Hand-over after the visit to the wellness distributor

They supply hotel spas, airport lounges and furniture stores, and want a mains-powered reclining massage chair under their own label. They'll take 2,000 a year. Guests are about 1.5 to 1.9 m tall and weigh up to 136 kg.

**Massage**
- It kneads and taps along 800 mm of the body, from neck to buttocks.
- It follows the back through at least 65 mm of depth and works at least 180 mm wide.
- It presses with 10 kg on each side at the shoulders.
- Shoulders, arms, hips, calves and feet are squeezed; calves and soles are also rolled.

**Posture**
- The body leans back at least 20°.
- The angle between seat and back opens at least 20° more.
- The legs lift at least 60°, and the leg rest stretches at least 140 mm.

**Place**
- Upright, at most 1,900 long, 950 wide and 1,400 mm high, and at most 160 kg.
- It reclines with 250 mm free behind it.
- Two people must get it through an 800 mm doorway; parts may come off for that.

**Supply and safety**
- 120 V, 60 Hz, 160 W in a usual programme, with a detachable lead that ends in an IEC C13 connector.
- It must pass UL 1647.
- Children and pets get underneath: anything caught by the leg rest or behind the back must stop it.
- One key must stop everything.

**Duty**
Lounges run ten 15-minute programmes a day, indoors, with shoes, crumbs and coins about.

**Cost**
Works cost at most $2,400, tooling spread over four years.

We are an ordinary maker of motorised furniture: machining, sheet and tube work, welding, coating, woodwork, upholstery and final assembly. Within a day's drive are moulders of plastics and rubber, foundries, forges, press shops, gear and spring makers, and electronics assemblers. Drives and controls come from catalogues.

**Design reasoning**

## What the chair must carry

The guest weighs 136 × 9.81 = 1,334 N. Of the chair's 137 kg, about 106 kg moves with him, so the recline drive handles about 240 kg. At the shoulders two heads press 2 × 98 = 196 N. Each load is taken at the end of travel where its lever is worst.

I use x forward from the back of the hood and z up.

## Reclining near a wall, and following a curved back

| Choice | Option | At the brief's limits | Verdict |
|---|---|---|---|
| Recline | One hinge near x 700, z 255 | 20° of tilt and 20° of back opening put the hood about 320 mm behind | Fails 250 mm |
| | Four 204 mm links, turning the body about x 930, z 650 | About 190 mm behind, even with the back fully open | Chosen |
| Track | Straight | Over 65° of an 822 mm radius it misses the body by 822 × (1 − cos 32.5°) = 129 mm | More than the depth stroke |
| | Several curves | Closer to a spine, but several rack moulds | Loses on cost |
| | One arc | Twelve equal segments from one mould | Chosen |
| Hip | Rigid | Back can't open | Fails 20° |
| | One hinge on the track's pitch line | Opens 24° | Chosen |
| Massage unit | Two carriages | Second set of motors, board and harness | Loses on cost |
| | One carriage, four heads | Covers 934 mm at the sling | Chosen |

The hinge has a price: the carriage may cross the hip only while it is shut. A magnet tells the controller when the carriage is clear. The steel webs end 29 mm apart at the hip, room for a finger, and a folded cloth gusset covers the gap.

## Four actuators for posture

All lock themselves, so no brakes are needed.

- **Tilt, 4,000 N.** Fully back, the weight acts about 386 mm from the linkage's momentary centre and the actuator 326 mm. It needs 240 × 9.81 × 386/326 = 2.8 kN. The centre of gravity is assumed.
- **Back, 4,000 N.** Its shortest lever is 125 mm, which gives 500 N·m. Half the guest and the back frame ask (68 × 0.25 + 35 × 0.46) × 9.81 = 325 N·m.
- **Leg lift, 2,000 N.** At 209 mm it gives 418 N·m; legs and leg unit ask about 38 × 9.81 × 0.4 = 150 N·m.
- **Leg stretch, 750 N** over 160 mm, on two 22.2 mm rails. The left rail's bushes float 1.5 mm each way, so two welded frames of slightly different width don't jam.

The links turn on 12 mm pins in PTFE-lined bushes.

## A carriage that climbs, presses, kneads and taps

**Travel.** An 8 N·m worm gearmotor turns two 18-tooth pinions of module 2. They push with 8 × 0.9/0.018 = 400 N; the carriage weighs about 80 N.

**Depth.** The arm cradle swings 26.5° and lifts the upper heads 76 mm. Their lever is longest when drawn in, about 184 mm, so pressing takes 196 × 0.184 = 36 N·m. With the sling and the cradle's own weight I estimate 49. A plain 8 N·m gearmotor would give 8 × 60/18 × 0.9 = 24, so this axis gets an 18 N·m unit, which gives 54. Posts hold both shafts close beside the toothed sectors, to keep the teeth in mesh.

**Kneading.** Hubs slanted 17.3° swing the heads out to about 200 mm apart. Ten programmes a day call for rolling bearings here: each arm holder rides on a double-row ball bearing. Flange and rings hold it against the sideways push.

**Tapping.** A shaft with opposed 2 mm eccentrics shakes the holders through ball-ended links. These links also stop the holders turning with the kneading shaft.

## A soft surface over hard machinery

A woven sling carries the guest over the carriage. At 35 mm of sag across 302 mm it pulls sideways with 1,334 × 302/(8 × 35) = 1,440 N, and with half the guest's weight √(1,440² + 667²) = 1,590 N along the cloth. Over a 545 mm ledge that is 2.9 N/mm, or 176 N for each of nine screws a side. Round rods line the ledges so that the cloth isn't cut.

The back has a knit instead, which gives as the heads push through. Cloths over the foot and calf rollers keep dirt out and take the wear.

Forty air cells do the squeezing, from one pump and four valve banks. Motors at each limb would need far more drives. The valves vent without current, so the stop key also lets go of the guest.

## Through an 800 mm door

The hood and its trim are about 766 mm wide, so they pass; the side assemblies, at 830 mm, don't. Each side therefore comes off as one unit, once the seat pad and its sling are off: two bolts, one screw, and one keyed coupling for leads and air. Two rear wheels carry the chair when it is tipped.

## Steel, plastic and foam at 2,000 a year

| Pieces | Material | Process and what it asks |
|---|---|---|
| Frames, links, webs | S235; S355 for side plates, base cheeks, seat tubes, rail ties, calf plate, leg rails and arm horns | Laser-cut plate in four gauges, sawn tube; welded, powder coated |
| Cradle cheeks | C45 | Laser-cut with their sectors; teeth hardened, bearing seats ground |
| Pinions | Sintered steel | Pressed; straight teeth and bore |
| Arm holders | Aluminium A380 | Die cast with draft; bearing seat bored |
| Shafts | C45 | Drawn hexagon bar, so no keys; the tapping shaft is round |
| Covers, shells | ABS | Injection moulded; draft, even walls, rounded roots |
| Track, sole gears | PA6-GF30 | Injection moulded |
| Wheels, knob rollers | Acetal | Injection moulded |
| Massage heads | Silicone | Compression moulded |
| Pads, flaps | Foam | Self-skinning, in closed moulds |
| Slings, wear cloths | Fabric | Steel-rule dies |

Press tools for so many different plates wouldn't pay at this volume. Thermoformed covers need cheaper tools, but can't form the screw bosses behind the skin. Moulding does that in one shot.

## Power, leads and things caught underneath

The C14 inlet has a switch and fuse. Its lead runs sheathed from under a boot to a 24 V, 18.8 A supply, and the base frame is earthed. The six massage motors take 14.5 A at rated load; pump, heaters, lights, tablet and six open valves add about 3.3 A. That leaves 1 A for the phone charger and the controllers, so the chair reclines only with the massage at rest.

Drive boards sit under the seat, on the carriage and in the calf section, which keeps motor leads short. Leads and hoses for the back frame cross the hip at its axis. The carriage's lead passes below it and rolls in a loop on a shelf.

Two switching mats, on the heel and under the sole, and a floor feeler guard the leg rest. A third mat, on the rear cover, and a distance sensor guard the gap behind the back. A rise in motor current backs a posture drive off.

## Building it and getting back in

1. Weld and coat the frames. Build carriage, leg unit and sides on benches.
2. Fit and wire supply, pump and main board in the base; pin on links and seat frame, then screw down the rear deck.
3. Fit the back's track, let the carriage drive itself in from the top, then screw in the end stops.
4. Pin on back frame and leg unit; lay leads and hoses.
5. Add the other covers, the back's mat, cells, sides, slings and pads.

Pads and pillow lift off. Behind them the slings unscrew to reach the carriage. The rear cover's screws lie under its mat, which is peeled off and stuck on anew.

## Check against the brief

- **Guest of 136 kg:** drives suffice by calculation; frame to be tested.
- **Fit for 1.5 to 1.9 m:** to be tested.
- **Massage length:** met with the hip shut, 934 mm. Missed with the back open: the heads then stay above the hip and cover about 360 mm. The open hinge parts the track, which has no cheap cure, so we must ask the buyer whether full length with the hip shut is enough.
- **Massage depth, width:** met; 76 and about 200 mm.
- **10 kg a side:** 54 N·m against an estimated 49; to be tested. This is the thinnest margin of the drives worked out above.
- **Squeezing and rolling:** met, by cells at all five places and rollers at calves and soles.
- **Lean, leg lift, stretch:** met; 25°, 70°, and 160 mm once the legs are raised clear of the floor.
- **Back opening of 20°:** met; 24° upright, and 20° at the 20° of lean asked. There the hip's axis stands 424 mm high, the rear cover reaches 199 mm below it, and the deck under that point is 187 mm high: 424 − 199 − 187 = 38 mm, of which the back's mat leaves 34. At the full 25° of tilt the same heights leave only 373 − 188 − 176 = 9 mm with the hip shut. Square to the sloping cover that is 8 mm: a mat of 6 mm, like the heel's, would leave 2, so this one is 4 mm thick and leaves 4. The controller keeps the back shut there, and its end of tilt is set sooner on a chair whose mat touches the deck.
- **Size and mass:** met; 1,710 × 830 × 1,240 mm, 137 kg.
- **Room behind:** met, about 190 mm.
- **Doorway:** met with the sides off.
- **120 V, C13 lead:** the supply takes 100 to 120 V and the C14 inlet fits a C13 lead; the lead itself isn't in the model yet and must be added. **160 W:** rated so; to be tested. Massage, air, heat, lights and tablet at rated load take 17.8 × 24 = 427 W, so the average over a usual programme has to be worked out first.
- **UL 1647 and ten programmes a day:** to be tested.
- **Shoes, crumbs and coins:** open. Cloths shield the rollers, but the main board on the tray and the drive boards under the seat and on the carriage lie bare; all three need covers, which the model doesn't have.
- **Caught objects:** partly met. With the body upright and the foot section drawn in, the feeler rolls on the floor below 18° of leg lift and is passed over. The heel's mat alone would leave the sole to motor current there, so a second mat covers the flat of the sole and stays live all the way down. At 6 mm, like the heel's, it hangs 12 − 6 = 6 mm above the floor, and just under 4 mm as the heel swings through its lowest point. Behind the back a single sensor would watch only the middle, so a third mat covers the rear cover from side to side. Motor current alone guards seven places: the calf cover above the heel's mat, which closes to 39 mm from the apron under the seat's front, and whose top edge passes about 5 mm from the front edges of the seat's webs; the slit between calf and heel covers, which shuts to 240 − 234 = 6 mm as the leg rest draws in; the apron's lower edge, which comes down to 118 − 104 = 14 mm above the base front; the sole's upturned edge; the heel below its mat, which ends 152 − 62 = 90 mm above the floor; the front ends of the sides, which come down to 63 mm above the floor as the body returns upright; and the hood, which comes within 250 − 190 = 60 mm of a wall. Before release, either trials must show that the drives back off there without hurting anyone, or all seven places need mats shaped to them, which the model below lacks.
- **One stop key:** met for all that moves or heats; it cuts both motor rails, and the cells vent. Lights, tablet and phone charger stay on.
- **Cost:** not costed, so the $2,400 stays open until parts, labour and tooling over 4 × 2,000 = 8,000 chairs are added up. One carriage, one track mould and a frame without press tools serve it.

design.py (build123d, millimetres) builds the pieces and their assembly, and ends with product, the parts list, where each made piece names the folder of its shop programs. Its other words: bodies: what moves as one, the first standing still; joins: how the copies of a body hold; joints: a tree, each at 0 in the pose drawn; stops: copies that meet at the end of a range; loops: pins that close a linkage; couples: gears, screws, belts and cables; followers: pushed along until they touch; springs: their two ends; cables: drawn only; order: each copy with the way it comes from, and how far; show: about six seconds of the product at work; slings: cloth or cord fast to two bodies; bends: pressed aside as the other moves; carries: the load of its use; yearly: how many are made in a year; spec: the ratings, loads, sizes and flows of such a product; drives: what moves each axis; tools: tool points with their payload. Part 1 of 6:

FILE: design.py
"""X forward from the back of the hood, z up; a half-width is a distance from the middle plane."""
import math
from contextlib import contextmanager
from functools import cache

from build123d import *


sin, cos, tan = (lambda a, f=f: f(math.radians(a)) for f in (math.sin, math.cos, math.tan))


def polar(at, r, angle):
    return at[0] + r * cos(angle), at[1] + r * sin(angle)


def both_sides(half):
    """A symmetric outline from the corners of one side."""
    return [*half, *((p[0], -p[1], *p[2:]) for p in half[::-1] if p[1])]


# ---------------------------------------------------------------- sizes: stock and walls
WIDTH, PAYLOAD_KG = 830, 136
LIGHT, SHEET, PLATE, HEAVY = 1.52, 2.28, 3.04, 4.76  # steel gauges
WALL, LARGE_WALL, SHELL_WALL = 3, 3.4, 4.4  # mouldings
COVE, SMALL_COVE, RIB_COVE = WALL / 2, 1, 0.5  # radii of their inside corners: between walls, where room is short, and along ribs
TAPE, CLOTH = 0.1, 1  # adhesive under trims and pads; slings and facings

# ---------------------------------------------------------------- sizes: axes
TILT_POLE, TILT_RANGE = (930, 650), 25  # the point about which the four links swing the body
TRACK_CENTRE, MODULE, RACK_TEETH, SEGMENT_TEETH = (1100, 1290), 2, 950, 35
PITCH_R, SEGMENT_ANGLE, SEGMENTS = MODULE * RACK_TEETH / 2, 360 * SEGMENT_TEETH / RACK_TEETH, 3  # segments on each side of the hip
HIP_ANGLE, TRACK_OPEN = 37, 164
FLEX_RANGE = round(TRACK_OPEN - 180 + SEGMENTS * SEGMENT_ANGLE)
HIP_RELIEF, GUSSET_FOLD = 1, (5, 36)  # degrees that each web ends short of the hip, which leaves 29 for a finger; width and height of the cloth's fold
KNEE, LEG_RANGE, EXTENSION = (1340, 470), 70, 160

# ---------------------------------------------------------------- sizes: side assemblies
CREASE_AT, CREASE_ANGLE, CREASE_SLOPE, NOSE = (805, 570), -34.08, 0.09, 17  # the crease runs out at this corner of the outlines
INNER_FACE, SHELL_LIP, SHELL_STEP, SURROUND_LIP = 258, 262, 14, 14
# x, z, easing, and how far the edge wraps round to the inner face
SHELL = [(396, 544, 14, 0), (422, 662, 0, 0), (441, 755, 0, 0), (464, 812, 0, 0), (514, 844, 0, 0), (580, 849, 0, 0), (690, 822, 0, 0), (850, 783, 0, 0), (991, 742, 0, 0),
         (1063, 738, 0, 0), (1130, 730, 0, 0), (1160, 720, 0, 1), (1202, 703, 0, 1), (1257, 656, 0, 1), (1300, 587, 0, 1), (1348, 463, 0, 1), (1406, 313, 0, 1), (1453, 187, 0, 1),
         (1468, 132, 0, 1), (1459, 84, 0, 1), (1413, 63, 0, 1), (1305, 67, 0, 0), (1197, 76, 0, 0), (1063, 136, 0, 0), (919, 202, 0, 0), (775, 280, 0, 0), (631, 377, 0, 0), (498, 472, 0, 0)]
SHELL_FACE = [(415, 558, 14), (441, 660, 0), (459, 751, 0), (480, 801, 0), (522, 828, 0), (578, 834, 0), (688, 808, 0), (848, 768, 0), (984, 726, 0), (1042, 704, 0), (1082, 674, 0),
              (1104, 652, 0), (1127, 626, 0), (1152, 580, 0), (1180, 524, 0), (1234, 409, 0), (1320, 267, 0), (1386, 172, 0), (1406, 139, 0), (1400, 108, 0), (1366, 96, 0), (1300, 90, 0),
              (1203, 96, 0), (1068, 154, 0), (926, 221, 0), (782, 297, 0), (640, 395, 0), (507, 486, 0)]
SURROUND = [(376, 470, 14), (410, 610, 0), (449, 779, 0), (462, 852, 0), (475, 909, 0), (521, 939, 0), (625, 944, 0), (733, 956, 16), (859, 887, 0), (990, 816, 0), (1070, 771, 0),
            (1122, 738, 14), (1050, 672, 0), (1165, 520, 0), (1275, 310, 0), (1275, 130, 0), (1217, 72, 0), (1100, 86, 0), (1004, 96, 0), (858, 130, 0), (741, 177, 0), (622, 245, 0),
            (535, 312, 0), (446, 388, 0)]
ARM_TOP, ARM_SLOPE = (768, 822), -16
# x, z, easing, depth of the wall
ARM_REST = [(*ARM_TOP, 20, 52), *((*polar(ARM_TOP, run, ARM_SLOPE), 0, 52) for run in (60, 130, 250, 330, 370)), (1160, 711, 0, 30), (1198, 695, 0, 10), (1250, 650, 0, 10), (1292, 584, 0, 10), (1340, 460, 0, 10),
            (1398, 310, 0, 10), (1445, 185, 0, 10), (1459, 132, 0, 10), (1452, 90, 0, 10), (1411, 72, 0, 10), (1312, 76, 20, 10), (1308, 245, 40, 10), (900, 262, 0, 12), (670, 345, 0, 20), (610, 430, 0, 30),
            (610, 650, 40, 40), (735, 768, 0, 52)]
SLOT_AT, SLOT_ANGLE, SLOT_LENGTH, SLOT_HEIGHTS, SLOT_DRAFT = (1006, 652), -13, 506, (110, 84), 2  # heights at the elbow and at the hand
SLOT_DEPTHS, SLOT_RISE = (90, 56), -26  # the same for its depth, and where its floor starts to rise
SLOT_ENDS = [(way * (SLOT_LENGTH - high) / 2, 0, high / 2) for way, high in zip((-1, 1), SLOT_HEIGHTS)]
SIDE_SCREWS = [(700, 570), (880, 400), (1110, 440), (1225, 315)]
SPOOLS = [(690, 385), (1000, 500), (1110, 295)]
ARM_RIBS, ARM_RIB_DEEP, SPOOL_BOSS = (45, 95, 155, 205, 270, 316, 352), 44, 38  # along the arm top
POST_SPAN, POST_SCREWS_AT, HORN_THROAT, HORN_BACK = (-18, 330), (60, 300), (338, 500), (354, 375)  # along the post from its lower spool; half-widths behind the slot
ARM_PAD_THICK = 16
ARM_PAD = [(6, 250, 20), (345, 250, 20), (345, 315, 20), (6, 360, 20)]  # along the arm top, half-width
KEYS_AT, KEYS_SIZE, DIAL_AT, CHARGER_AT, STALK_AT = (125, 288), (110, 52), (232, 288), (125, 288), (288, 292)
TABLET_LEAD_AT, LEAD_HOLE, PLUG_HOLE = (256, 304), 10, 20
ARM_FLAP, ARM_FLAP_THICK, ARM_FLAP_AT = (300, 70), 8, (168, 37)  # from the elbow end's centre, and from the mouth
HIP_CELL_AT, ARM_PORTS = (975, 592), {(800, 440): 24, (812, 697): 12, (925, 562): 12}  # for the harness and the hoses
HIP_FLAP = [(850, 560, 30), (885, 674, 50), (1140, 668, 60), (1166, 510, 30), (900, 510, 30)]
FLAP_THICK, PIPING, CELL_THICK = 13, 2.5, 2

# ---------------------------------------------------------------- sizes: hood and pads
BADGE_AT, BADGE_ANGLE, BADGE_SIZE, WING_OUT = (380, 968), 147.5, (290, 44), 378
WING_PLATE_AT = 333
# x, z, easing, half-width of the rim (0.3: the two wings meet; 400: a short lip)
WING = [(590, 1030, 10, 400), (500, 1080, 0, 400), (407, 1128, 0, 400), (300, 1178, 0, 400), (272, 1190, 0, 280), (256, 1197, 0, 0.3), (215, 1213, 0, 0.3), (126, 1242, 40, 0.3), (68, 1143, 0, 0.3), (22, 1051, 0, 0.3),
        (-6, 978, 40, 0.3), (14, 940, 0, 0.3), (26, 922, 0, 270), (97, 816, 0, 300), (189, 694, 0, 322), (302, 556, 10, 400), (345, 700, 0, 400), (380, 831, 0, 400), (402, 920, 0, 400), (431, 968, 0, 400), (471, 993, 0, 400), (527, 1009, 0, 400)]
# rear edge, crease, front edge and flange of the trim band
BAND = [((597, 1027), (647, 998), (677, 981), (722, 956)), ((521, 1021), (551, 986), (564, 968), (590, 932)), ((464, 1004), (482, 970), (499, 952), (525, 920)), ((421, 977), (443, 942), (458, 924), (490, 895)),
        ((390, 926), (418, 895), (434, 878), (472, 855)), ((367, 831), (396, 805), (413, 790), (455, 775)), ((332, 700), (361, 674), (378, 660), (420, 645)), ((294, 567), (323, 534), (338, 516), (372, 478))]
BAND_SOLE, BAND_GATE, GATE_RELIEF = WING_PLATE_AT + SHEET + CLOTH + 2 * TAPE, (440, 805), 8  # under the flange; a hole in the facing takes the gate's vestige
LINER = [(268, 1188, 20), (407, 1127, 0), (594, 1031, 0), (728, 960, 0), (806, 918, 40), (742, 808, 30), (640, 722, 0), (520, 590, 0), (440, 570, 40), (470, 740, 0), (385, 865, 0), (312, 1010, 0), (280, 1110, 0)]
FACING = [*(front for _, _, front, _ in BAND), BAND[-1][3], (520, 590), (735, 830), BAND[0][3]]  # it shows as the back leans away from the sides
LINER_FACE, LINER_SPLAY = (260, 240), 5.5  # x and half-width at its head; degrees
GRILLE_THICK, GRILLE = 2, [(392, 1100, 8), (428, 1036, 20), (490, 1006, 12), (560, 1016, 8)]
SPEAKER_AT, SPEAKER_D, SPEAKER_DEEP = (458, 1039), 44, 22
SHOULDER_FLAP = [(590, 1012, 30), (772, 925, 40), (722, 815, 30), (570, 790, 30), (485, 915, 30)]
SHOULDER_FAN = (-5, -4)  # from one layer to the next
SHOULDER_CELL_AT, LIGHT_AT, LIGHT_ANGLE, LIGHT_LONG, HOSE_HOLE = (625, 905), (364, 745), 75, 200, 9
LIGHT_LEAD_AT = polar(LIGHT_AT, -11 - LIGHT_LONG / 2, LIGHT_ANGLE)
COVER_AT, COVER_ANGLE, COVER_BULGE = (200, 620), -53.8, 20
BACK_MAT_THICK, BACK_MAT_LEAD_AT = 4, (161, -183.6)  # the switching mat on the rear cover
COVER = both_sides([(-368, 0, 0), (-350, 130, 0), (-312, 236, 50), (-200, 296, 0), (0, 320, 0), (190, 290, 0), (300, 226, 0), (410, 212, 50), (410, 0, 0)])
PAD_R, PAD_HALF, BACK_PAD_THICK, SEAT_PAD_THICK = 822, 211.5, 22, 46
BACK_PAD_SPAN, SEAT_PAD_SPAN, SITTER_ANGLE = (37.6, 79.5), (-7.6, 35.5), 22
PAD_RELIEF, PAD_BEARS, LUMBAR_SPAN, LUMBAR_CELL_AT = 7.6, 189, (40, 49), 150  # room under the pads for clamp strips and cells
HEATER_SPAN, HEATER_WIDE, HEATER_LEAD_AT = (41, 50), 200, (232, -92)  # on the face of the back pad
BOLSTER_FACE, BOLSTER_SLOPE, BOLSTER_WIDE, BOLSTER_AT = (318, 1122), -53, 112, 184
PILLOW = both_sides([(0, 0, 0), (0, 175, 90), (170, 205, 0), (330, 185, 140), (330, 0, 0)])
PILLOW_PANEL = both_sides([(30, 118, 14), (160, 140, 0), (298, 104, 14)])
PILLOW_FROM, PILLOW_THICK = -8, (72, 104)
STRAP_WIDE, STRAP_THICK = 226, 3

# ---------------------------------------------------------------- sizes: base covers
BASE_INNER, BASE_UPRIGHT = 256, 280
BASE_PROFILE = [(216, -30, 8), (188, 97, 8), (260, 134, 0), (400, 172, 0), (540, 178, 0), (592, 190, 20), (598, 268, 8), (850, 212, 0), (1262, 216, 20), (1284, 190, 20), (1226, -30, 8)]
BASE_RIDGE = [(170, 86, 278), (290, 110, 324), (410, 125, 333), (560, 132, 336), (710, 120, 336), (860, 92, 327), (1010, 61, 311), (1160, 34, 295), (1310, 22, 278)]  # x, z, half-width
BASE_HEM = 9
SCOOP = [(262, 26, 10), (250, 92, 10), (410, 113, 0), (560, 120, 0), (710, 107, 0), (835, 82, 8), (725, 32, 60), (500, 29, 0)]
SCOOP_FLOOR = 318
INLAY = [(280, 54, 6), (298, 80, 10), (442, 97, 0), (591, 101, 0), (695, 95, 0), (750, 85, 6), (672, 58, 50), (486, 55, 0)]
BASE_SCREWS = [(400, 75), (620, 77), (1215, 130)]
DECK_FROM, DECK_TO, DECK_TOP, DECK_PEAK = 186, 512, 190, 430
DECK_SCREWS = [(x, y) for x in (240, 485) for y in (-182, 182)]
DECK_SENSOR_AT = (372, 0)

# ---------------------------------------------------------------- sizes: leg unit
LEG_BACK, HEEL_SEAM, TUB_HALF, TUB_SEAM, TUB_TOP, SOLE = 1246, 1294, 220, 92, 224, 12
TUB = both_sides([(1270, 0, 0), (1270, TUB_HALF, 12), (1400, TUB_HALF, 0), (1520, TUB_HALF, 0), (1630, 218, 0), (1702, 172, 0), (1713, 60, 0)])
TUB_STEPS = [(TUB_SEAM, 0, 0), (126, 1, 1.2), (174, 2.5, 24), (200, 4, 46), (TUB_TOP, 10, 78)]  # height, drawn in at the sides, at the toe
SOLE_STEPS = [(TUB_SEAM - 1.8, 0, 0), (50, 4, 25), (44, 8, 33), (SOLE, 18, 68)]
FOOT_WELL, FOOT_WELL_AT, FOOT_FLOOR, FOOT_RIM, LINER_WALL = (1326, 1588, 140), 106, 111, 21, 5  # from, to, wide
SKIRT_LOW, TOE_POCKET = 118, (1552, 1640, 178)  # the walls that the foot cells push against; the room for the toes: from, to, height
FOOT_FLAP = [(1345, 128, 20), (1345, 250, 30), (1535, 240, 50), (1535, 128, 20)]
TOE_TRIM = [(62, 132, 4), (146, 138, 8), (170, 162, 4), (62, 152, 4)]  # half-width, height
SOLE_MAT_INSET, SOLE_MAT_LEAD_AT = (20, 70), (1317, 60)  # the switching mat under the sole: drawn in at the sides and at the toe
LEG_PLATE = [(1286, 82, 14), (1570, 78, 60), (1553, 200, 0), (1478, 472, 50), (1345, 519, 40), (1284, 500, 30)]
LEG_PLATE_FACE, LEG_PLATE_RIM, LEG_PLATE_BEVEL = 246, 226.5, 27
LEG_TRIM_FROM = (1372, 198)
LEG_PLATE_SCREWS = [(x, z) for z in (115, 190) for x in (1385, 1465)]
TOE_FLUTES = range(72, 140, 6)
TUB_SCREWS = [(x, y) for x in (1375, 1490) for y in (-187, 187)]  # under the liners' rims
SOLE_SCREWS = [(x, y) for x in (1400, 1470) for y in (-172, 172)]  # under the mat
HEEL_SPAN, HEEL_SILL, CALF_SPAN, WHEEL_POCKETS = (52, 234), 16, (240, 528), [(-188, 27), (122, 31), (188, 27)]
CALF_SCREWS = [(y, z) for y in (-150, 150) for z in (385, 500)]
CALF_PORTS, FOOT_CELL_AT = [(113, 457), (-113, 457)], 1584
MAT_AT, MAT_SIZE, MAT_LEAD_AT = 152, (360, 124, 6), (60, 150)  # the switching mat on the heel cover
CALF_FRONT, CALF_HALF = 1297, 211.6
FIN = [(CALF_FRONT + TAPE, 282, 12), (CALF_FRONT + TAPE, 558, 30), (1375, 556, 0), (1504, 505, 70), (1574, 276, 50), (1440, 260, 0)]
FIN_ROOM = [(1280, 322, 6), (1394, 322, 6), (1394, 492, 20), (1280, 492, 6)]  # for the roller motor
CALF_BACK, CALF_FACE, ROLLER_GAP = 1356, 1368, (338, 412)  # the pads leave room for the rollers, under a cloth
CALF_PAD = [(CALF_BACK, ROLLER_GAP[1], 5), (CALF_FACE, ROLLER_GAP[1], 5), (CALF_FACE, 530, 50), (CALF_FRONT + 1, 530, 5), (CALF_FRONT + 1, 518, 5), (CALF_BACK, 518, 42)]
ANKLE_PAD = [(CALF_BACK, 264, 5), (CALF_FACE, 264, 5), (CALF_FACE, ROLLER_GAP[0], 5), (CALF_BACK, ROLLER_GAP[0], 5)]
FIN_THICK, MID_FIN_THICK, FIN_SEAM = 23, 50, 17
BLADE_AT = CALF_HALF - FIN_THICK - TAPE - PLATE  # the steel that backs an outer fin
CALF_FLAP = [(1378, 266, 20), (1378, 548, 30), (1502, 500, 70), (1570, 272, 50)]

# ---------------------------------------------------------------- sizes: frames, all
WEB_AT, SIDE_PLATE_AT, BUSH_GAP = 165, 218, 1.5  # half-widths of the plates' inner faces
LINK_AT = SIDE_PLATE_AT + PLATE + BUSH_GAP
CHEEK_AT, EAR_AT = LINK_AT + HEAVY + BUSH_GAP, SIDE_PLATE_AT - BUSH_GAP - HEAVY
TIE, CROSS_TUBE, TUBE_WALL, STOUT_WALL, WELD_GAP = 25.4, 31.75, 1.9, 2.8, 0.2
PIVOT_D, BUSH_D, BUSH_FLANGE, BUSH_LONG, EYE_D, EYE_WIDE, LUG_GAP, LUG_REACH = 12, 14, 1, 5, 10, 20, 21, 48
FOOT_THICK, SLEEPERS, SLEEPER_WIDE, SLEEPER_HALF = 6, (285, 735, 1185), 50.8, 268
BASE_TOP = FOOT_THICK + TIE
TRAY_TOP, TRAY_REAR, TRAY_HALF, TRAY_WALL = BASE_TOP + LIGHT, 206, 200, 102
TRANSPORT_WHEEL, WHEEL_D, WHEEL_WIDE, WHEEL_RIBS, AXLE_D = (211, 24), 41, 18, 8, 8
LINK_LENGTH, LINK_TUBE_AT, LINK_TOPS = 204, (26, -38), [(700, 255), (1000, 195)]
SPOOL_D, SPOOL_WALL = 12.7, 2.8
SEAT_TUBES, APRON_AT, APRON_SPAN = [(735, 212), (955, 174), (1203, 453)], 1205, (118, 188)
APRON_TOP, APRON_WINDOW, APRON_COVER_DEEP = (300, 330), (145, 193, 314), 9  # the top over and between the side plates; the window's half-width and heights
APRON_SCREWS = [(y, z) for z, y in both_sides([(132, 0), (158, 0), (132, 182), (174, 136), (174, 198)])]
TILT_BASE_EYE, FLEX_ROD_EYE, LEG_ROD_EYE = (335, 72), (500, 365), (1218, 238)
TILT_ROD_EYE, LEG_BASE_EYE, FLEX_BASE_EYE = (polar(SEAT_TUBES[k], LUG_REACH, angle) for k, angle in ((0, 195), (0, -4), (1, 160)))
FLEX_ACTUATOR_Y, LEG_ACTUATOR_Y = 55, -55
LEDGE_WIDE, LEDGE_ROD, LEDGE_ANGLE, LEDGE_MIDDLES, SLING_HALF, STRIP_WIDE = 58, 6.35, 38, (16, 57.5), 212, 20
SLING_SCREWS, SLING_HOLE = [1 + 4.5 * k for k in range(9)], 5.4  # degrees along a ledge
WEB_STAYS, WEB_STAY_HIGH, STRUT_LONG, SHOULDER_ARM_LONG = [(738, 440), (925, 420), (1070, 400)], 100, 220, 400
CHANNEL, TRACK_WEB, TRACK_FLANGE, TRACK_DEEP, RACK_WIDE = WHEEL_D + 0.4, 3, 4, 25, 8
TRACK_SCREW_R, TRACK_SCREW_ANGLE, TRACK_PEG_D, TRACK_PEG_ANGLE, TRACK_STOP_D = 903.5, 4, 6, 5, 12
SHELF_R, SHELF_WIDE, SHELF_SPAN = 1036.5, 29, (39.5, 72.5)  # under the carriage's cable

# ---------------------------------------------------------------- sizes: carriage (x down the track, z toward the sitter)
HEX, HEX_BEARING_D, HEX_BEARING_WIDE, HEX_BEARING_FLANGE = 9.525, 22.225, 7.1, 1.6  # 3/8 in hexagon bar, FR6 flanged bearings
PINION_TEETH, PINION_WIDE, SECTOR_TEETH = 18, 9, 60
WHEEL_R = PITCH_R - MODULE * PINION_TEETH / 2
AXLE_X, CHASSIS_HALF, CHASSIS_FLOOR, CHASSIS_SPAN = 90, 130, -98, (-120, 110)
AXLE_ANGLE = math.degrees(math.asin(AXLE_X / WHEEL_R))
CARRIAGE_ANGLE = HIP_ANGLE + 46 * 360 / RACK_TEETH + AXLE_ANGLE
TRAVEL = [round(HIP_ANGLE + way * (SEGMENTS * SEGMENT_ANGLE - AXLE_ANGLE - 1.7) - CARRIAGE_ANGLE, 1) for way in (-1, 1)]
HIP_CLEAR = round(HIP_ANGLE + AXLE_ANGLE + 1.7 - CARRIAGE_ANGLE, 1)  # a magnet marks it: the hip flexes only with the carriage above this travel
DEPTH_ANGLE, DEPTH_RANGE = -55, 26.5  # the upper heads rise 76
DRIVE_AXLE, KNEAD_SHAFT, TAP_SHAFT = (AXLE_X, 0), (0, -44), (-68, -8)
TAP_MOTOR_AT, TAP_MOTOR_BOLTS = polar(TAP_SHAFT, 58.15, 200), 29  # for a belt of 116 teeth
POST_AT, POST_TUBE_AT = 29.3, (79, CHASSIS_FLOOR + SHEET + TIE / 2)
DEPTH_SHAFT = polar(DRIVE_AXLE, MODULE * (SECTOR_TEETH + PINION_TEETH) / 2, DEPTH_ANGLE)
GEARBOX_HALF, GEARBOX_R, GEARBOX_HOLES, WORM_OFFSET = 22, 30, [(-16, -16), (16, -16), (-16, 16)], 24
SLANT, HUB_AT, HUB_D, HOLDER_BORE = 17.3, 53, 25, 37  # the upper heads swing from 25 to 203 apart
KNEAD_HEX, HUB_ENDS, HUB_SEAT, HUB_SPACER_D = 12.7, (-10.5, 13.5), (-3.5, 6.5), 19.05  # the hub's faces along the shaft; its 3805 double-row bearing along its own axis
SPIGOT_D, SPIGOT_HIGH, CHEEK_DOWEL_AT, CHEEK_DOWEL = 24, 3, (72, -20), (6, 55)  # they line the two cheeks up
STUD_UP, STUD_OUT, ARM_UP, ARM_OUT, STOP_UP, SPRING_POST, ARM_POST, ROCK_RANGE = 36, 13, 72, 7, 20, (24, 16), (22, -11), 14
HOLDER_RIBS, HOLDER_RIB_WIDE, HOLDER_RIB_TOP = (-9, 0, 9), 3.4, 5  # they stay under the link and the arm
HOLDER_GROOVE, HOLDER_RIM, HOLDER_RING = (39.5, 1.6), HUB_SEAT[1] + 4, (32.3, 1.5)  # for a ring DIN 472, with its bore and thickness
ARM_SLEEVE_D, ARM_BOSS_D, ARM_PLAY = 12, 24, 0.15  # the last: on each side of the arm, for the scatter of its plate
ARM_ENDS, ARM_WIDE, JOGGLE = [(-88, 53), (60, 50)], 28, 35
HEAD_D, ROLLER_D, HEAD_WIDE, HEAD_BORE, HEAD_RIBS = 60, 52, 33, 13.6, 12
HEX_SEAT, GUIDE_WHEEL_SEAT = 22.21, 22.13  # N7 in steel; tighter in acetal, which must still grip when it is warm
HEX_PLAY = 0.15  # across the flats, for bar as it is drawn
HUB_JOURNAL, HOLDER_SEAT, DOWEL_SEAT = HUB_D + 0.01, HOLDER_BORE - 0.02, CHEEK_DOWEL[0] - 0.02  # press fits
TAP_DRILLED, TAP_TAPPED, END_DRILLED, END_TAPPED = 15, 11, 21, 17
TAP_THROW, TAP_JOURNAL, TAP_END, PULLEY_TEETH, BELT_AT = 2, 12.01, 59, (90, 16), 38.5
PULLEYS = [2 * teeth / math.pi - 0.5 for teeth in PULLEY_TEETH]
TAP_BORE, TAP_SEAT, TAP_BEARING_SPAN = 12, 20.99, (-3.9, 1.1)  # F6801 bearings, whose flanges locate the shaft both ways; their faces, from the cheek's outer one

# ---------------------------------------------------------------- sizes: leg frames and rollers
RAIL_X, RAIL_D, RAIL_TOP, GUIDES = 1272, 22.225, 520, (256, 346)
FOOT_FRAME_HALF, FOOT_FRAME_LOW, FOOT_FRAME_TOP, FOOT_FRAME_SPAN = 198, 30, TUB_TOP - 8, (1256, 1300, 1532)
RAIL_AT, BRIDGE_AT = FOOT_FRAME_HALF - SHEET - RAIL_D / 2, 72
LEG_PASSAGES = [(-RAIL_AT, 28), (RAIL_AT, 28), (0, 76)]
HEEL_SCREWS = [(y, BRIDGE_AT) for y in (-150, 70)]
HEEL_AXLE = (1271, 26.5)
FEELER_AXLE, FEELER_PIVOT, FEELER_AT, FEELER_RANGE = (1269.5, 21), (1300, 21.5), 114.6, 13  # its wheel stands 4 to 6 below the heel wheels and the sole
SENSOR_LUG_AT, SWITCH_AT, SWITCH_D = FEELER_AT - SHEET - 0.1, FEELER_AT - 2.2, 10
EXTENDER_REACH = CALF_FRONT - SHEET - RAIL_X
EXTENDER_EYES = [(RAIL_X, 492), (RAIL_X, BRIDGE_AT + TIE / 2 + EXTENDER_REACH)]
SOLE_TEETH, SOLE_GEAR_WIDE, SOLE_SHAFTS, CALF_SHAFT = 40, 8, [(1360 + 80 * k, 78) for k in range(3)], (1345, 375)
KNOB_R, KNOB_D, KNOB_LONG, ROLLER_HALF, ROLLER_PROUD, SOLE_GEAR_AT = 21, 18, 34, 36, 7, GEARBOX_HALF + 0.5
ROLLER_R = KNOB_R + KNOB_D / 2
RIB_FACE = ROLLER_HALF + 0.3 + HEX_BEARING_WIDE - HEX_BEARING_FLANGE  # from the middle of a roller to the outer face of a rib
DECK_LEVEL, FOOT_DECK_SPAN, FOOT_DECK_HALF, FOOT_DECK_TOP, RIB_TAB = SOLE_SHAFTS[0][1] + ROLLER_R - ROLLER_PROUD, (1302, 1625), 71.2, 170, (16, 13)  # the last: length, and place of its nut
SPACER_D, SPACERS = 15.875, {"Short spacer": 31.7, "Motor spacer": 47.6, "End spacer": 68.6, "Long spacer": 84.7}
CALF_TUBE_AT = (CALF_FRONT + SLEEPER_WIDE / 2, CALF_SPAN[0] + 6 + TIE / 2)
RAIL_HOLE, RAIL_FLOAT = 25.5, 1.5  # the left rail's bushes float sideways by so much

# ---------------------------------------------------------------- sizes: controls and electrics
STALK_HOLE, STALK_FOOT_D, STALK_SEAT, STALK_LONG, STALK_LEAN, TABLET_SIZE, TABLET_TURN = 8.5, 30, 24, 178, 5, (212, 128, 11), -16
MAIN_BOARD, DRIVE_BOARD, BOARD_THICK, BOARD_INSET, STANDOFF = (150, 100), (110, 64), 1.6, 5, 8
SUPPLY_AT, PUMP_AT, MAIN_BOARD_AT, INLET_AT, EARTH_AT = (374, -95), (625, 110), (615, -105), (90, 58), (322, 150)
DRIVE_PLUGS = {**{k: (22 * k - 33, -25) for k in range(4)}, "bus": (-28, 25), "link": (28, 25), "guards": (-48, 12)}
MAIN_PLUGS = {"supply": (-56, 40), "bus": (0, 41), "carriage": (28, 41), "valves": (54, 42), "pump": (-54, -42), "heater": (-37, -42), "lights": (-20, -42), "keys": (4, -42), "tablet": (34, -42),
              "speakers": (62, -22), "guard": (63, 8)}
SUPPLY_SIZE, PUMP_SIZE, VALVES_SIZE = (225, 124, 35), (130, 90, 62), (130, 34, 30)
LARGE_CELL, SMALL_CELL = (140, 96), (130, 44)


# ---------------------------------------------------------------- sculpting
# An outline is a list of corners (u, v, r, ...): r eases that corner over so many millimetres, 0 lets the curve flow past it.
ADD, CUT, KEEP = Mode.ADD, Mode.SUBTRACT, Mode.INTERSECT
RIGHT = Plane.XZ  # sketches on it are side views, and its normal points out of the right side
LOW = (Align.CENTER, Align.CENTER, Align.MIN)


def mix(a, b, t):
    return tuple(p + (q - p) * t for p, q in zip(a, b))


def around(items):
    return zip([items[-1], *items[:-1]], items, [*items[1:], items[0]])


def inset(corners, by):
    """The outline moved inward by a size, or by a size that depends on the corner."""
    turn = math.copysign(1, sum(b[0] * c[1] - c[0] * b[1] for _, b, c in around(corners)))
    out = []
    for a, b, c in around(corners):
        d = by(*b) if callable(by) else by
        m, n = (Vector(p[1] - q[1], q[0] - p[0]).normalized() * turn for p, q in ((a, b), (b, c)))
        step = (m + n) * (d / (1 + m.dot(n)))
        out.append((b[0] + step.X, b[1] + step.Y, *b[2:]))
    return out


def flowing(corners, steps):
    """Points along the smooth closed curve that the corners guide."""
    guide = []
    for a, b, c in around(corners):
        before, after = (mix(b, p, min(b[2] / math.dist(b[:2], p[:2]), 0.46)) for p in (a, c))
        guide += [before, b, after] if b[2] else [b]
    points = []
    for k in range(len(guide) * steps):
        t, four = k % steps / steps, [guide[(k // steps + i) % len(guide)] for i in (-1, 0, 1, 2)]
        weights = ((1 - t) ** 3, 3 * t ** 3 - 6 * t * t + 4, -3 * t ** 3 + 3 * t * t + 3 * t + 1, t ** 3)
        points.append(tuple(sum(w * v for w, v in zip(weights, column)) / 6 for column in zip(*four)))
    return points


def ring(corners, level, by=0, steps=2):
    """The outline, moved in and lifted to a level or onto a crown."""
    return [Vector(p[0], p[1], level(p[0], p[1], *p[3:]) if callable(level) else level) for p in flowing(inset(corners, by), steps)]


def tangent(level, u, v):
    return Plane((u, v, level(u, v)), z_dir=(level(u - 1, v) - level(u + 1, v), level(u, v - 1) - level(u, v + 1), 2))


def dome(edge, level, middle=None, rows=5):
    """Bands that close an edge over a crown, drawing in to a small flat eye."""
    middle = Vector(middle or sum(edge, Vector()) / len(edge))
    rings = [[p + (middle - p) * (0.985 * k / rows) for p in edge] for k in range(1, rows + 1)]
    flat = tangent(level, middle.X, middle.Y)
    eye = [Vector(p.X, p.Y, p.Z + (flat.origin - p).dot(flat.z_dir) / flat.z_dir.Z) for p in rings[-1]]
    return [[edge, *([Vector(p.X, p.Y, level(p.X, p.Y)) for p in r] for r in rings[:-1]), eye], [eye]]


def heading(points, k):
    p = lambda i: points[(k + i) % len(points)]
    return (p(1) - p(-1)) * 0.6 - (p(2) - p(-2)) * 0.05


class Creased(list):
    """A ring whose height has a kink at its first point."""


def closed_curve(points):
    """Three splines that meet smoothly; each runs at its own pace."""
    cuts = [len(points) * k // 3 for k in range(4)]
    ways = [heading(points, k) for k in cuts]
    if isinstance(points, Creased):
        for end, step in ((0, 1), (-1, -1)):
            ways[end] = Vector(ways[end].X, ways[end].Y, step * (4 * points[step].Z - 3 * points[0].Z - points[2 * step].Z) / 2)
    return Wire([Edge.make_spline([points[k % len(points)] for k in range(cuts[n], cuts[n + 1] + 1)], [way / (n + 1) for way in ways[n:n + 2]], parameters=[(n + 1) * k for k in range(cuts[n + 1] - cuts[n] + 1)], scale=False)
                 for n in range(3)])


def skin(bands, on=Plane.XY):
    """The solid inside a chain of bands: each is lofted through its rings, and a band of one ring is a flat face."""
    faces = []
    for band in bands:
        curves = [on.location * closed_curve(r) for r in band]
        faces += Shell.make_loft(curves, ruled=len(band) == 2).faces() if len(band) > 1 else [Face(curves[0])]
    return Solid(Shell(faces))


def behind(bands, wall):
    """The bands of the inner face, one wall behind the outer ones."""
    rings = [bands[0][0], *(r for band in bands for r in band[1:])]
    turn = math.copysign(1, sum(b.X * c.Y - c.X * b.Y for _, b, c in around(rings[0])))
    moved, top = [], sum((b.cross(c) for _, b, c in around(rings[-1])), Vector()).normalized() * turn
    for k, here in enumerate(rings):
        ways = [[q - p for p, q in zip(*rings[j:j + 2])] for j in (k - 1, k) if 0 <= j < len(rings) - 1]
        normals = [[heading(here, i).cross(w[i]).normalized() * turn for w in ways] + [top] * (here is rings[-1]) for i in range(len(here))]
        if here is rings[-1] and len(bands[-2]) > 2:
            normals = [[top]] * len(here)
        moved.append([p - (n[0] + n[-1]) * (wall / (1 + n[0].dot(n[-1]))) for p, n in zip(here, normals)])
    return [[moved[next(k for k, r in enumerate(rings) if r is own)] for own in band] for band in bands]


def facets(*rings):
    return [[a, b] for a, b in zip(rings, rings[1:])]


def dish(outer, wall, on=Plane.XY):
    """A shell of even wall under these bands, which run from its rim to its top."""
    inner = behind(outer, wall)
    return skin([*outer, [outer[0][0], inner[0][0]], *inner], on)


def plug(corners, low, high, draft=1.5, by=0, on=Plane.XY):
    """A drafted prism with flat ends, widest at low."""
    a, b = ring(corners, low, by), ring(corners, high, by + abs(high - low) * tan(draft))
    return skin([[a], [a, b], [b]], on)


def rounded_plug(corners, mouth, floor, draft, by, on):
    """A plug that runs down from its mouth, and is round at the edge of its floor."""
    top, by = ring(corners, mouth, by), by + (mouth - floor - COVE) * tan(draft) + COVE / cos(draft)
    rounds = [ring(corners, floor + COVE * (1 - sin(a)), by - COVE * cos(a)) for a in (draft, 40, 65, 90)]
    return skin([[top], [top, rounds[0]], rounds, [rounds[-1]]], on)


def cushion(corners, low, high, edge, on=Plane.XY, piping=0):
    """A pad between two levels or crowns, round over the edge, with a seam or a piping at its widest line."""
    low, high = (v if callable(v) else lambda *p, v=v: v for v in (low, high))
    seam = lambda *p: (low(*p) + high(*p)) / 2
    widest, bands = ring(corners, seam), []
    for face, way in ((high, 1), (low, -1)):
        start = widest
        if piping:
            bead = [ring(corners, lambda *p, h=h: seam(*p) + way * piping * h, piping * d) for d, h in ((0.3, 0.7), (1, 1), (1.8, 0.75))]
            bands.append([widest, *bead])
            start = bead[-1]
        foot = lambda *p: seam(*p) + way * piping * 0.75
        rounds = [ring(corners, lambda *p, a=a: foot(*p) + (face(*p) - foot(*p)) * sin(a), 1.8 * piping + edge * (0.15 * a / 90 + 0.85 * (1 - cos(a)))) for a in (30, 60, 90)]
        flat = max(p.Z for p in rounds[-1]) - min(p.Z for p in rounds[-1]) < 1e-6
        bands += [[start, *rounds], *([[rounds[-1]]] if flat else dome(rounds[-1], face, rows=4))]
    return skin(bands, on)


def ramp(v, a, b):
    t = min(max((v - a) / (b - a), 0), 1)
    return t * t * (3 - 2 * t)


def turned(u, v, at, angle):
    """A point in the axes that stand at this place and angle."""
    u, v = u - at[0], v - at[1]
    return u * cos(angle) + v * sin(angle), v * cos(angle) - u * sin(angle)


def peg(at, low, high, d, draft=0.0, on=Plane.XY):
    """A round column between two levels, d across at low."""
    foot = on.location * Pos(*at[:2], low) * Rot(0 if high > low else 180, 0, 0)
    height = abs(high - low)
    return foot * (Solid.make_cone(d / 2, d / 2 + height * tan(draft), height) if draft else Solid.make_cylinder(d / 2, height))


def stub(at, foot, crown, d, draft, wall, on):
    """A column from a level up into the middle of a sloping wall."""
    top = (crown if callable(crown) else lambda *p: crown)
    return on.location * peg(at, foot, top(*at) + 30, d, draft).split(tangent(top, *at).offset(-wall / 2), Keep.BOTTOM)


def bosses(spots, foot, crown, screw, wall, on):
    """Cored bosses for thread-forming screws under a shell."""
    level = foot if callable(foot) else lambda *p: foot
    add([stub(p, level(*p), crown, 2 * screw, 0.5, wall, on) for p in spots])
    add([peg(p, level(*p), crown(*p) - wall - 2, 0.8 * screw, -0.4, on) for p in spots], mode=CUT)


def wells(spots, floor, crown, d, hole, wall, on, draft=2):
    """Wells sunk into a shell, with a flat floor for a screw's head."""
    level, top = (v if callable(v) else lambda *p, v=v: v for v in (floor, crown))
    add([stub(p, level(*p) - wall, crown, d + 2 * wall, draft, wall, on) for p in spots])
    add([peg(p, level(*p), top(*p) + 12, d, draft, on) for p in spots], mode=CUT)
    add([peg(p, level(*p) - wall - 1, level(*p) + 1, hole, 0, on) for p in spots], mode=CUT)


def rib(a, b, root, edge, on, grow=0):
    """A drafted rib between two points, from one level to another; its end at a runs out by so much."""
    angle, thin = bearing_of(a, b), abs(edge - root) * tan(0.6)
    section = lambda a, half, level: Wire.make_polygon([on.from_local_coords((*polar(p, way * half, angle + 90), level)) for p, way in ((a, 1), (a, -1), (b, -1), (b, 1))])
    return Solid.make_loft([section(a, 1.15, root), section(polar(a, -grow, angle), 1.15 - thin, edge)], ruled=True)


def inside_corners(piece):
    """The edges along which walls meet in a sharp hollow corner."""
    walls, corners = {}, []
    for face in piece.faces():
        for edge in face.edges():
            if edge in walls:
                m, n = (f.normal_at(edge @ 0.5) for f in (face, walls[edge]))
                if m.get_angle(n) > 50 and m.cross(n).dot(edge % 0.5) < 0:
                    corners.append(edge)
            walls[edge] = face
    return corners


def round_roots(piece, r=COVE):
    """Rounds the roots of bosses and wells, and the floors of wells; the ends of screw holes stay."""
    fillet([edge for edge in inside_corners(piece) if edge.is_closed and edge.length > 20], r)


def trim(corners, crown, thick, on, tape=2 * TAPE):
    """A thin strip that is stuck on a crown."""
    corners = [p for a, b, _ in around(corners) for p in ((*mix(a[:2], b[:2], 0.5), 0), b)]
    raised = lambda by: lambda u, v: crown(u, v) + by
    low, high = ring(corners, raised(tape)), ring(corners, raised(thick), 0.6)
    return skin([*dome(low, raised(tape), rows=3), [low, high], *dome(high, raised(thick), rows=3)], on)


def opposite(piece):
    with BuildPart() as other:
        add(piece.solid().mirror(Plane.XZ))
    return other.part


# ---------------------------------------------------------------- side assemblies
def flank(x, z, soft=False):
    """Half-width of the ivory face: crowned both ways, with a crease that fades toward the rear."""
    a, b = turned(x, z, CREASE_AT, CREASE_ANGLE)
    fall = CREASE_SLOPE * ramp(a, -200, 450) * (b * b / 230 if soft else abs(b))
    return WIDTH / 2 - a * a / 8700 - b * b / (3300 if b > 0 else 6200) - fall


def surround_crown(x, z):
    return flank(x, z, True) - SHELL_STEP - max(turned(x, z, CREASE_AT, CREASE_ANGLE)[1], 0) ** 2 / 5500


def side_seat(x, z):
    return round(surround_crown(x, z)) - 9


@cache
def make_right_shell():
    outline, plateau = (corners[NOSE:] + corners[:NOSE] for corners in (SHELL, SHELL_FACE))
    lip = lambda x, z, wrap: surround_crown(x, z) + 2.6 + (SHELL_LIP - surround_crown(x, z) - 2.6) * ramp(wrap, 0.1, 1)
    cheek = lambda x, z, wrap: lip(x, z, wrap) + 3 + ramp(wrap, 0.1, 1) * (34 + z / 50)
    shoulder, face = ring(outline, cheek, lambda x, z, r, wrap: 0.5 + 2.5 * wrap), Creased(ring(plateau, flank))
    bevel = [Vector(*mix(tuple(a)[:2], tuple(b)[:2], 0.45), a.Z + (b.Z - a.Z) * 0.58) for a, b in zip(shoulder, face)]
    (_, *flanks, eye), top = dome(face, flank, (*CREASE_AT, 0), 6)
    with BuildPart() as shell:
        add(dish([[ring(outline, lip), shoulder], [shoulder, bevel, face], [face, *map(Creased, flanks), eye], top], SHELL_WALL, RIGHT))
        bosses(SIDE_SCREWS, side_seat, flank, 4.2, SHELL_WALL, RIGHT)
        round_roots(shell.part)
    return shell.part


def make_left_shell():
    return opposite(make_right_shell())


@cache
def make_right_surround():
    drop = lambda depth: lambda x, z: surround_crown(x, z) - depth
    top = ring(SURROUND, surround_crown, 6)
    with BuildPart() as surround:
        add(dish([*facets(ring(SURROUND, drop(SURROUND_LIP)), ring(SURROUND, drop(4), 0.6), top), *dome(top, surround_crown, (800, 520, 0), 7)], LARGE_WALL, RIGHT))
        wells(SIDE_SCREWS, side_seat, surround_crown, 16, 4.8, WALL, RIGHT)
        round_roots(surround.part)
    return surround.part


def make_left_surround():
    return opposite(make_right_surround())


POST_ANGLE = math.degrees(math.atan2(SPOOLS[1][1] - SPOOLS[2][1], SPOOLS[1][0] - SPOOLS[2][0]))
POST_SCREWS = [polar(SPOOLS[2], run, POST_ANGLE) for run in POST_SCREWS_AT]


def forearm_slot(start, grow):
    """The room for the forearm, or with grow its wall, from so far behind the inner face."""
    (deep, shallow), frame = SLOT_DEPTHS, side_view(INNER_FACE, SLOT_AT, SLOT_ANGLE)
    section = lambda depth: (RIGHT.offset(-depth).location * belt([(u, v, r + grow - depth * tan(SLOT_DRAFT)) for u, v, r in SLOT_ENDS])).outer_wire()
    floor = Plane((SLOT_RISE, deep, 0), z_dir=(deep - shallow, SLOT_LENGTH / 2 - SLOT_RISE, 0)).offset(grow)
    slot = Solid.make_loft([section(start), section(deep + grow)], ruled=True).split(floor, Keep.BOTTOM)
    bottom = slot.faces().filter_by(lambda face: face.normal_at().Y > 0.9)
    return frame * slot.fillet(COVE + grow, [edge for face in bottom for edge in face.edges() if not all(edge in other.edges() for other in bottom)])

@cache
def arm_rest_moulding():
    """The inner wall of the left side assembly, with the slot for the forearm."""
    face, seat, well, draft = ring(ARM_REST, -INNER_FACE, 5.5), lambda x, z: 2 * WALL - side_seat(x, z), 18, 4
    with BuildPart() as rest:
        add(dish([*facets(ring(ARM_REST, lambda x, z, deep: -INNER_FACE - 4 - deep), ring(ARM_REST, -INNER_FACE - 4, 1.4), face), [face]], WALL, RIGHT))
        for start, grow, mode in ((1, WALL, ADD), (0, 0, CUT)):
            add(forearm_slot(start, grow), mode=mode)
        wells(SIDE_SCREWS, seat, -INNER_FACE, well, 4.8, WALL, RIGHT, draft)
        fillet(inside_corners(rest.part), COVE)
        hollows = [forearm_slot(0, WALL / 2), *(peg(p, seat(*p), -INNER_FACE, well + WALL, draft, RIGHT) for p in SIDE_SCREWS)]  # the ribs end in the middle of these walls
        add([rib(*(polar(polar(ARM_TOP, run, ARM_SLOPE), down, ARM_SLOPE - 90) for down in (4, 95)), -INNER_FACE - 2, -INNER_FACE - ARM_RIB_DEEP, RIGHT, 2) - hollows for run in ARM_RIBS])
        add([rib(a, polar(b, 6, bearing_of(b, a)), -INNER_FACE - 2, 2 - INNER_FACE - SPOOL_BOSS, RIGHT) - hollows for a in SPOOLS for b in SIDE_SCREWS if math.dist(a, b) < 260])
        for spots, d, bore in ((SPOOLS[:1], 12.4, 5.2), (SPOOLS[1:], 19.6, SPOOL_D + 0.9), (POST_SCREWS, 9.4, 4)):  # the long spools pass theirs, and locate the side
            add([peg(p, -INNER_FACE - 1, -INNER_FACE - SPOOL_BOSS, d, -0.5, RIGHT) for p in spots])
            add([peg(p, -INNER_FACE, -INNER_FACE - SPOOL_BOSS - 1, bore, -0.5, RIGHT) for p in spots], mode=CUT)
        add([peg(p, -INNER_FACE + 1, -INNER_FACE - SLOT_DEPTHS[0] - 6, d, 0, RIGHT) for p, d in ARM_PORTS.items()], mode=CUT)
        fillet(inside_corners(rest.part), RIB_COVE)
    return rest.part


def arm_top(side):
    """On the top wall of an arm rest: x runs down it, y is the chair's."""
    lean = math.degrees(math.atan(1.4 / 52))
    return Pos(ARM_TOP[0], side * (INNER_FACE + 4), ARM_TOP[1]) * Rot(0, -ARM_SLOPE, 0) * Pos(0, 0, TAPE - 1.4) * Rot(side * lean, 0, 0) * Pos(0, -side * (INNER_FACE + 4), 0)


@cache
def stalk_frame():
    return arm_top(-1) * Pos(STALK_AT[0], -STALK_AT[1], 0) * Rot(0, ARM_SLOPE - STALK_LEAN, 0) * Pos(0, 0, STALK_SEAT)


def lead_holes(side):
    """Where the leads of keys, dial, charger and tablet pass the arm top; keys and charger hide holes that pass their plugs."""
    return [((x, side * y), d) for (x, y), d in zip((KEYS_AT, DIAL_AT) if side > 0 else (CHARGER_AT, TABLET_LEAD_AT), (PLUG_HOLE, LEAD_HOLE))]


def make_left_arm_rest():
    with BuildPart() as rest:
        add(arm_rest_moulding())
        add([peg(at, -8, 2, d, 0, Plane(arm_top(1))) for at, d in lead_holes(1)], mode=CUT)
    return rest.part


def make_right_arm_rest():
    with BuildPart() as rest:
        add(opposite(arm_rest_moulding()))
        add([peg(at, -8, 2, d, 0, Plane(arm_top(-1))) for at, d in lead_holes(-1)], mode=CUT)
        bores([(0, 0)], STALK_HOLE, Plane(stalk_frame()), -STALK_SEAT - 10, 0)
    return rest.part


def arm_pad(side, openings):
    with BuildPart() as pad:
        add(cushion([(x, side * y, r) for x, y, r in ARM_PAD], 0, ARM_PAD_THICK, 6, piping=PIPING))
        add([peg(at, -1, ARM_PAD_THICK + 1, d, 1) for at, d in openings], mode=CUT)
    return pad.part


def make_left_arm_pad():
    return arm_pad(1, lead_holes(1))


def make_right_arm_pad():
    return arm_pad(-1, [*lead_holes(-1), ((STALK_AT[0] - 3, -STALK_AT[1]), STALK_FOOT_D + 5)])


def flap(corners, thick=FLAP_THICK):
    """The padded cover of an air cell, piped all round; it lies in the side view about y = 0."""
    with BuildPart() as cover:
        add(cushion(corners, -thick / 2, thick / 2, 16, RIGHT, PIPING))
    return cover.part


def box_corners(length, width, r):
    return [(a * length / 2, b * width / 2, r) for a, b in ((-1, -1), (1, -1), (1, 1), (-1, 1))]


def make_arm_flap():
    with BuildPart() as cover:
        add(cushion(box_corners(*ARM_FLAP, 26), 0, ARM_FLAP_THICK, 5, piping=PIPING))
    return cover.part


def make_hip_flap():
    return flap(HIP_FLAP)


def make_shoulder_flap():
    return flap(SHOULDER_FLAP)


def make_calf_flap():
    return flap(CALF_FLAP)


def make_foot_flap():
    return flap(FOOT_FLAP)


# ---------------------------------------------------------------- hood and pads
def on_track(angle, r):
    """A point at this radius from the track's centre, so many degrees back from straight down."""
    return TRACK_CENTRE[0] - r * sin(angle), TRACK_CENTRE[1] - r * cos(angle)


def track_frame(angle, r=0):
    """x down the track, z toward the sitter."""
    return Pos(TRACK_CENTRE[0], 0, TRACK_CENTRE[1]) * Rot(0, angle, 0) * Pos(0, 0, -r)


def wing_crown(x, z):
    a, b = turned(x, z, BADGE_AT, BADGE_ANGLE)
    return WING_OUT - a * a / (900 if a > 0 else 9000) - (max(a - 230, 0) / 30) ** 2 * 2.2 - b * b / (1100 if b < 0 else 5600 - 2400 * ramp(a, 0, 200))


WING_SCREWS = [on_track(70, 868), on_track(63, 868), (230, 790), (285, 680)]


@cache
def wing_bands():
    drop = lambda x, z, rim: wing_crown(x, z) - 5 - 12 * ramp(rim, 400, 250)
    lip = lambda x, z, rim: drop(x, z, rim) - 3 - (drop(x, z, rim) - 3) * ramp(rim, 330, 0.3) + 0.3
    shoulder = ring(WING, drop, lambda x, z, r, rim: 0.6 + 3 * ramp(rim, 330, 0))
    top = ring(WING, lambda x, z, rim: wing_crown(x, z), lambda x, z, r, rim: 6 + 14 * ramp(rim, 400, 0))
    return [*facets(ring(WING, lip), shoulder, top), *dome(top, wing_crown, (250, 950, 0))]


@cache
def make_right_wing():
    with BuildPart() as wing:
        add(dish(wing_bands(), LARGE_WALL, RIGHT))
        bosses(WING_SCREWS, WING_PLATE_AT + SHEET, wing_crown, 4.2, WALL, RIGHT)
        round_roots(wing.part)
    return wing.part


def make_left_wing():
    return opposite(make_right_wing())


@cache
def make_right_badge():
    length, width = BADGE_SIZE
    outline = both_sides([(length * k / 6, width / 2 * (1 - length * k / 6 / 1600), 5 * (k in (0, 6))) for k in range(7)])
    corners = [(*polar(polar(BADGE_AT, a - 2, BADGE_ANGLE), b, BADGE_ANGLE + 90), r) for a, b, r in outline]
    with BuildPart() as badge:
        add(trim(corners, wing_crown, 3, RIGHT, 0.38))
    return badge.part


def make_left_badge():
    return opposite(make_right_badge())


def strip(sections):
    """A solid through flat polygons: a spline joins each row of corners, and straight rules join the splines."""
    run = [0]
    for a, b in zip(sections, sections[1:]):
        run.append(run[-1] + sum(math.dist(p, q) for p, q in zip(a, b)) / len(a))
    rails = [Edge.make_spline(list(row), parameters=run) for row in zip(*sections)]
    return Solid(Shell([Face.make_surface_from_curves(a, b) for a, b, _ in around(rails)] + [Face(Wire.make_polygon(s)) for s in (sections[0], sections[-1])]))


def cove(edge, piece, start):
    """A round that fills an inside corner between two free-form walls, from so many steps of 2 along it; it runs out at both ends."""
    walls, steps, sections = [face for face in piece.faces() if edge in face.edges()], math.ceil(edge.length / 2), []
    for k in range(start, steps):
        if k % 5 and start + 8 < k < steps - 8 and (edge % ((k - 5) / steps)).get_angle(edge % ((k + 5) / steps)) < 10:
            continue
        p, sunk = edge @ (k / steps), 0.7 - 0.6 * ramp(min(k - start, steps - 1 - k), 0, 3)
        m, n = (wall.normal_at(p) for wall in walls)
        out = (m + n) / (1 + m.dot(n))
        arc = [p + out * COVE - (m + (n - m) * t).normalized() * (COVE + sunk) for t in (0, 0.35, 0.65, 1)]
        sections.append([tuple(q) for q in (p - out, *arc)])
    return strip(sections)


@cache
def make_right_band():
    """A flat that laps the wing, a bevel, and a flange that runs under the side surround."""
    sections, floor = [], BAND_SOLE
    for rear, crease, front, flange in BAND:
        run = [math.dist(rear, p) for p in (rear, crease, front, flange)]
        high = [max(wing_crown(*p) + 4.6, floor + 9) for p in (rear, crease)]
        top = [(0, high[0]), (run[1], high[1]), (run[2], floor + WALL), (run[3], floor + WALL)]
        under = [(run[3] + 0.2, floor), (run[2] - 1.8, floor), (run[1] - 1.8, high[1] - WALL), (-0.2, high[0] - WALL)]
        sections.append([tuple(RIGHT.from_local_coords((*mix(rear, flange, u / run[3]), s))) for u, s in top + under])
    with BuildPart() as band:
        add(strip(sections))
        fillet(inside_corners(band.part), COVE)
    return band.part


def make_left_band():
    return opposite(make_right_band())


def liner_face(x, z=0):
    return LINER_FACE[1] + (x - LINER_FACE[0]) * tan(LINER_SPLAY)


def on_liner(side, at, off=0):
    """Takes what is drawn in the side view about y = 0 onto the inner face of a wing's liner."""
    return Pos(at[0], side * liner_face(at[0]), 0) * Rot(0, 0, side * LINER_SPLAY) * Pos(-at[0], -side * off, 0)


@cache
def make_right_liner():
    with BuildPart() as liner:
        add(cushion(LINER, liner_face, lambda x, z: WING_PLATE_AT + 6 - 55 * ramp(x, 480, 240), 10, RIGHT, PIPING))
        split(bisect_by=RIGHT.offset(WING_PLATE_AT - TAPE), keep=Keep.BOTTOM)
        add([peg(at, 200, WING_PLATE_AT, d, 0, RIGHT) for at, d in ((SPEAKER_AT, SPEAKER_D + 6), (SHOULDER_CELL_AT, HOSE_HOLE))], mode=CUT)
        with BuildSketch(RIGHT.offset(WING_PLATE_AT)):
            with Locations(SHOULDER_ARM_AT):
                Rectangle(SHOULDER_ARM_LONG + 4, TIE + 2, rotation=SHOULDER_ANGLE)
        extrude(amount=-TIE - 0.2, taper=1.5, mode=CUT)
    return liner.part


def make_left_liner():
    return opposite(make_right_liner())


def cover_crown(a, y):
    return COVER_BULGE - (a - 20) ** 2 / 3850 - y * y / 2100


COVER_FRAME = Pos(COVER_AT[0], 0, COVER_AT[1]) * Rot(0, -COVER_ANGLE, 0) * Rot(180, 0, 0)  # x down the back, z outward
TIES = [on_track(angle, 1057) for angle in (66, 48, 39)]
COVER_SCREWS = {(turned(*p, COVER_AT, COVER_ANGLE)[0], y): TIE / 2 - turned(*p, COVER_AT, COVER_ANGLE)[1] for p in TIES[::2] for y in (-120, 120)}


def make_rear_cover():
    top = ring(COVER, cover_crown, 14)
    drop = lambda depth: lambda a, y: cover_crown(a, y) - depth
    with BuildPart() as cover:
        add(dish([*facets(ring(COVER, drop(14)), ring(COVER, drop(7), 1), top), *dome(top, cover_crown, (0, 0, 0))], WALL))
        wells(list(COVER_SCREWS), lambda a, y: COVER_SCREWS[a, y] + WALL, cover_crown, 14, 5.4, WALL, Plane.XY, 3)
        round_roots(cover.part)
        bores([BACK_MAT_LEAD_AT], LEAD_HOLE, Plane.XY)
    return cover.part


def make_back_mat():
    """It covers the whole face of the rear cover, and has the same outline and crown."""
    raised = lambda by: lambda a, y: cover_crown(a, y) + by
    under, face = raised(2 * TAPE), raised(2 * TAPE + BACK_MAT_THICK)
    low, high = ring(COVER, under, 14), ring(COVER, face, 14)
    with BuildPart() as mat:
        add(skin([*dome(low, under, (0, 0, 0)), [low, high], *dome(high, face, (0, 0, 0))]))
    return mat.part


def arc_pad(span, thick, edge, bears_from):
    """It lies on its sling from this angle on, and is relieved elsewhere."""
    half = PAD_R * sin((span[1] - span[0]) / 2)
    corners = both_sides([(-half, 0, 0), (-half, PAD_HALF, 40), (0, PAD_HALF, 0), (half, PAD_HALF, 40), (half, 0, 0)])
    under = lambda u, v: PAD_R + 2 * TAPE - math.sqrt(PAD_R ** 2 - u * u)
    with BuildPart() as relief:
        add(block((-half - 9, -PAD_HALF - 9, -9), (half + 9, PAD_HALF + 9, 110)))
        add(peg((0, PAD_R), -300, 300, 2 * (PAD_R - PAD_RELIEF), 0, RIGHT), mode=CUT)
        with BuildSketch(Plane.XY.offset(-9)):
            add(belt(oblong(-half - 20, -PAD_BEARS + 3, PAD_R * sin(sum(span) / 2 - bears_from), PAD_BEARS - 3)))
        extrude(amount=120, taper=-1.5, mode=CUT)
    with BuildPart() as pad:
        add(cushion(corners, under, lambda u, v: under(u, v) + thick, edge))
        add(relief.part, mode=CUT)
    return pad.part


def make_back_pad():
    with BuildPart() as pad:
        add(arc_pad(BACK_PAD_SPAN, BACK_PAD_THICK, 12, LUMBAR_SPAN[1] + 0.5))
        add(peg(HEATER_LEAD_AT, 0, 100, 6, 1), mode=CUT)
    return pad.part


def make_seat_pad():
    return arc_pad(SEAT_PAD_SPAN, SEAT_PAD_THICK, 26, SEAT_PAD_SPAN[0] - 2)


BACK_PAD_FRAME, SEAT_PAD_FRAME = (track_frame(sum(span) / 2, PAD_R) for span in (BACK_PAD_SPAN, SEAT_PAD_SPAN))
BOLSTER_FRAME = Pos(BOLSTER_FACE[0], 0, BOLSTER_FACE[1]) * Rot(0, -BOLSTER_SLOPE, 0)


def make_bolster():
    """A side cushion of the back pad: curved below, flat where the pillow lies."""
    middle = sum(BACK_PAD_SPAN) / 2
    under = lambda u, v: PAD_R + 4 * TAPE + BACK_PAD_THICK - math.sqrt(PAD_R ** 2 - u * u)
    start = (BACK_PAD_FRAME.inverse() * BOLSTER_FRAME).position
    half = BOLSTER_WIDE / 2
    with BuildPart() as bolster:
        add(cushion(both_sides([(-235, 0, 0), (-235, half * 0.7, 40), (20, half, 0), (272, half * 1.1, 60), (272, 0, 0)]), under, lambda u, v: start.Z + (u - start.X) * tan(middle + BOLSTER_SLOPE), 24))
    return bolster.part


def pillow_crown(u, v):
    thin, thick = PILLOW_THICK
    return thin + (thick - thin) * ramp(u, -60, 300) - v * v / 3600


def make_pillow():
    with BuildPart() as pillow:
        add(cushion(PILLOW, 0, pillow_crown, 22, piping=PIPING))
    return pillow.part


def make_pillow_panel():
    with BuildPart() as panel:
        add(trim(PILLOW_PANEL, pillow_crown, 5, Plane.XY))
    return panel.part
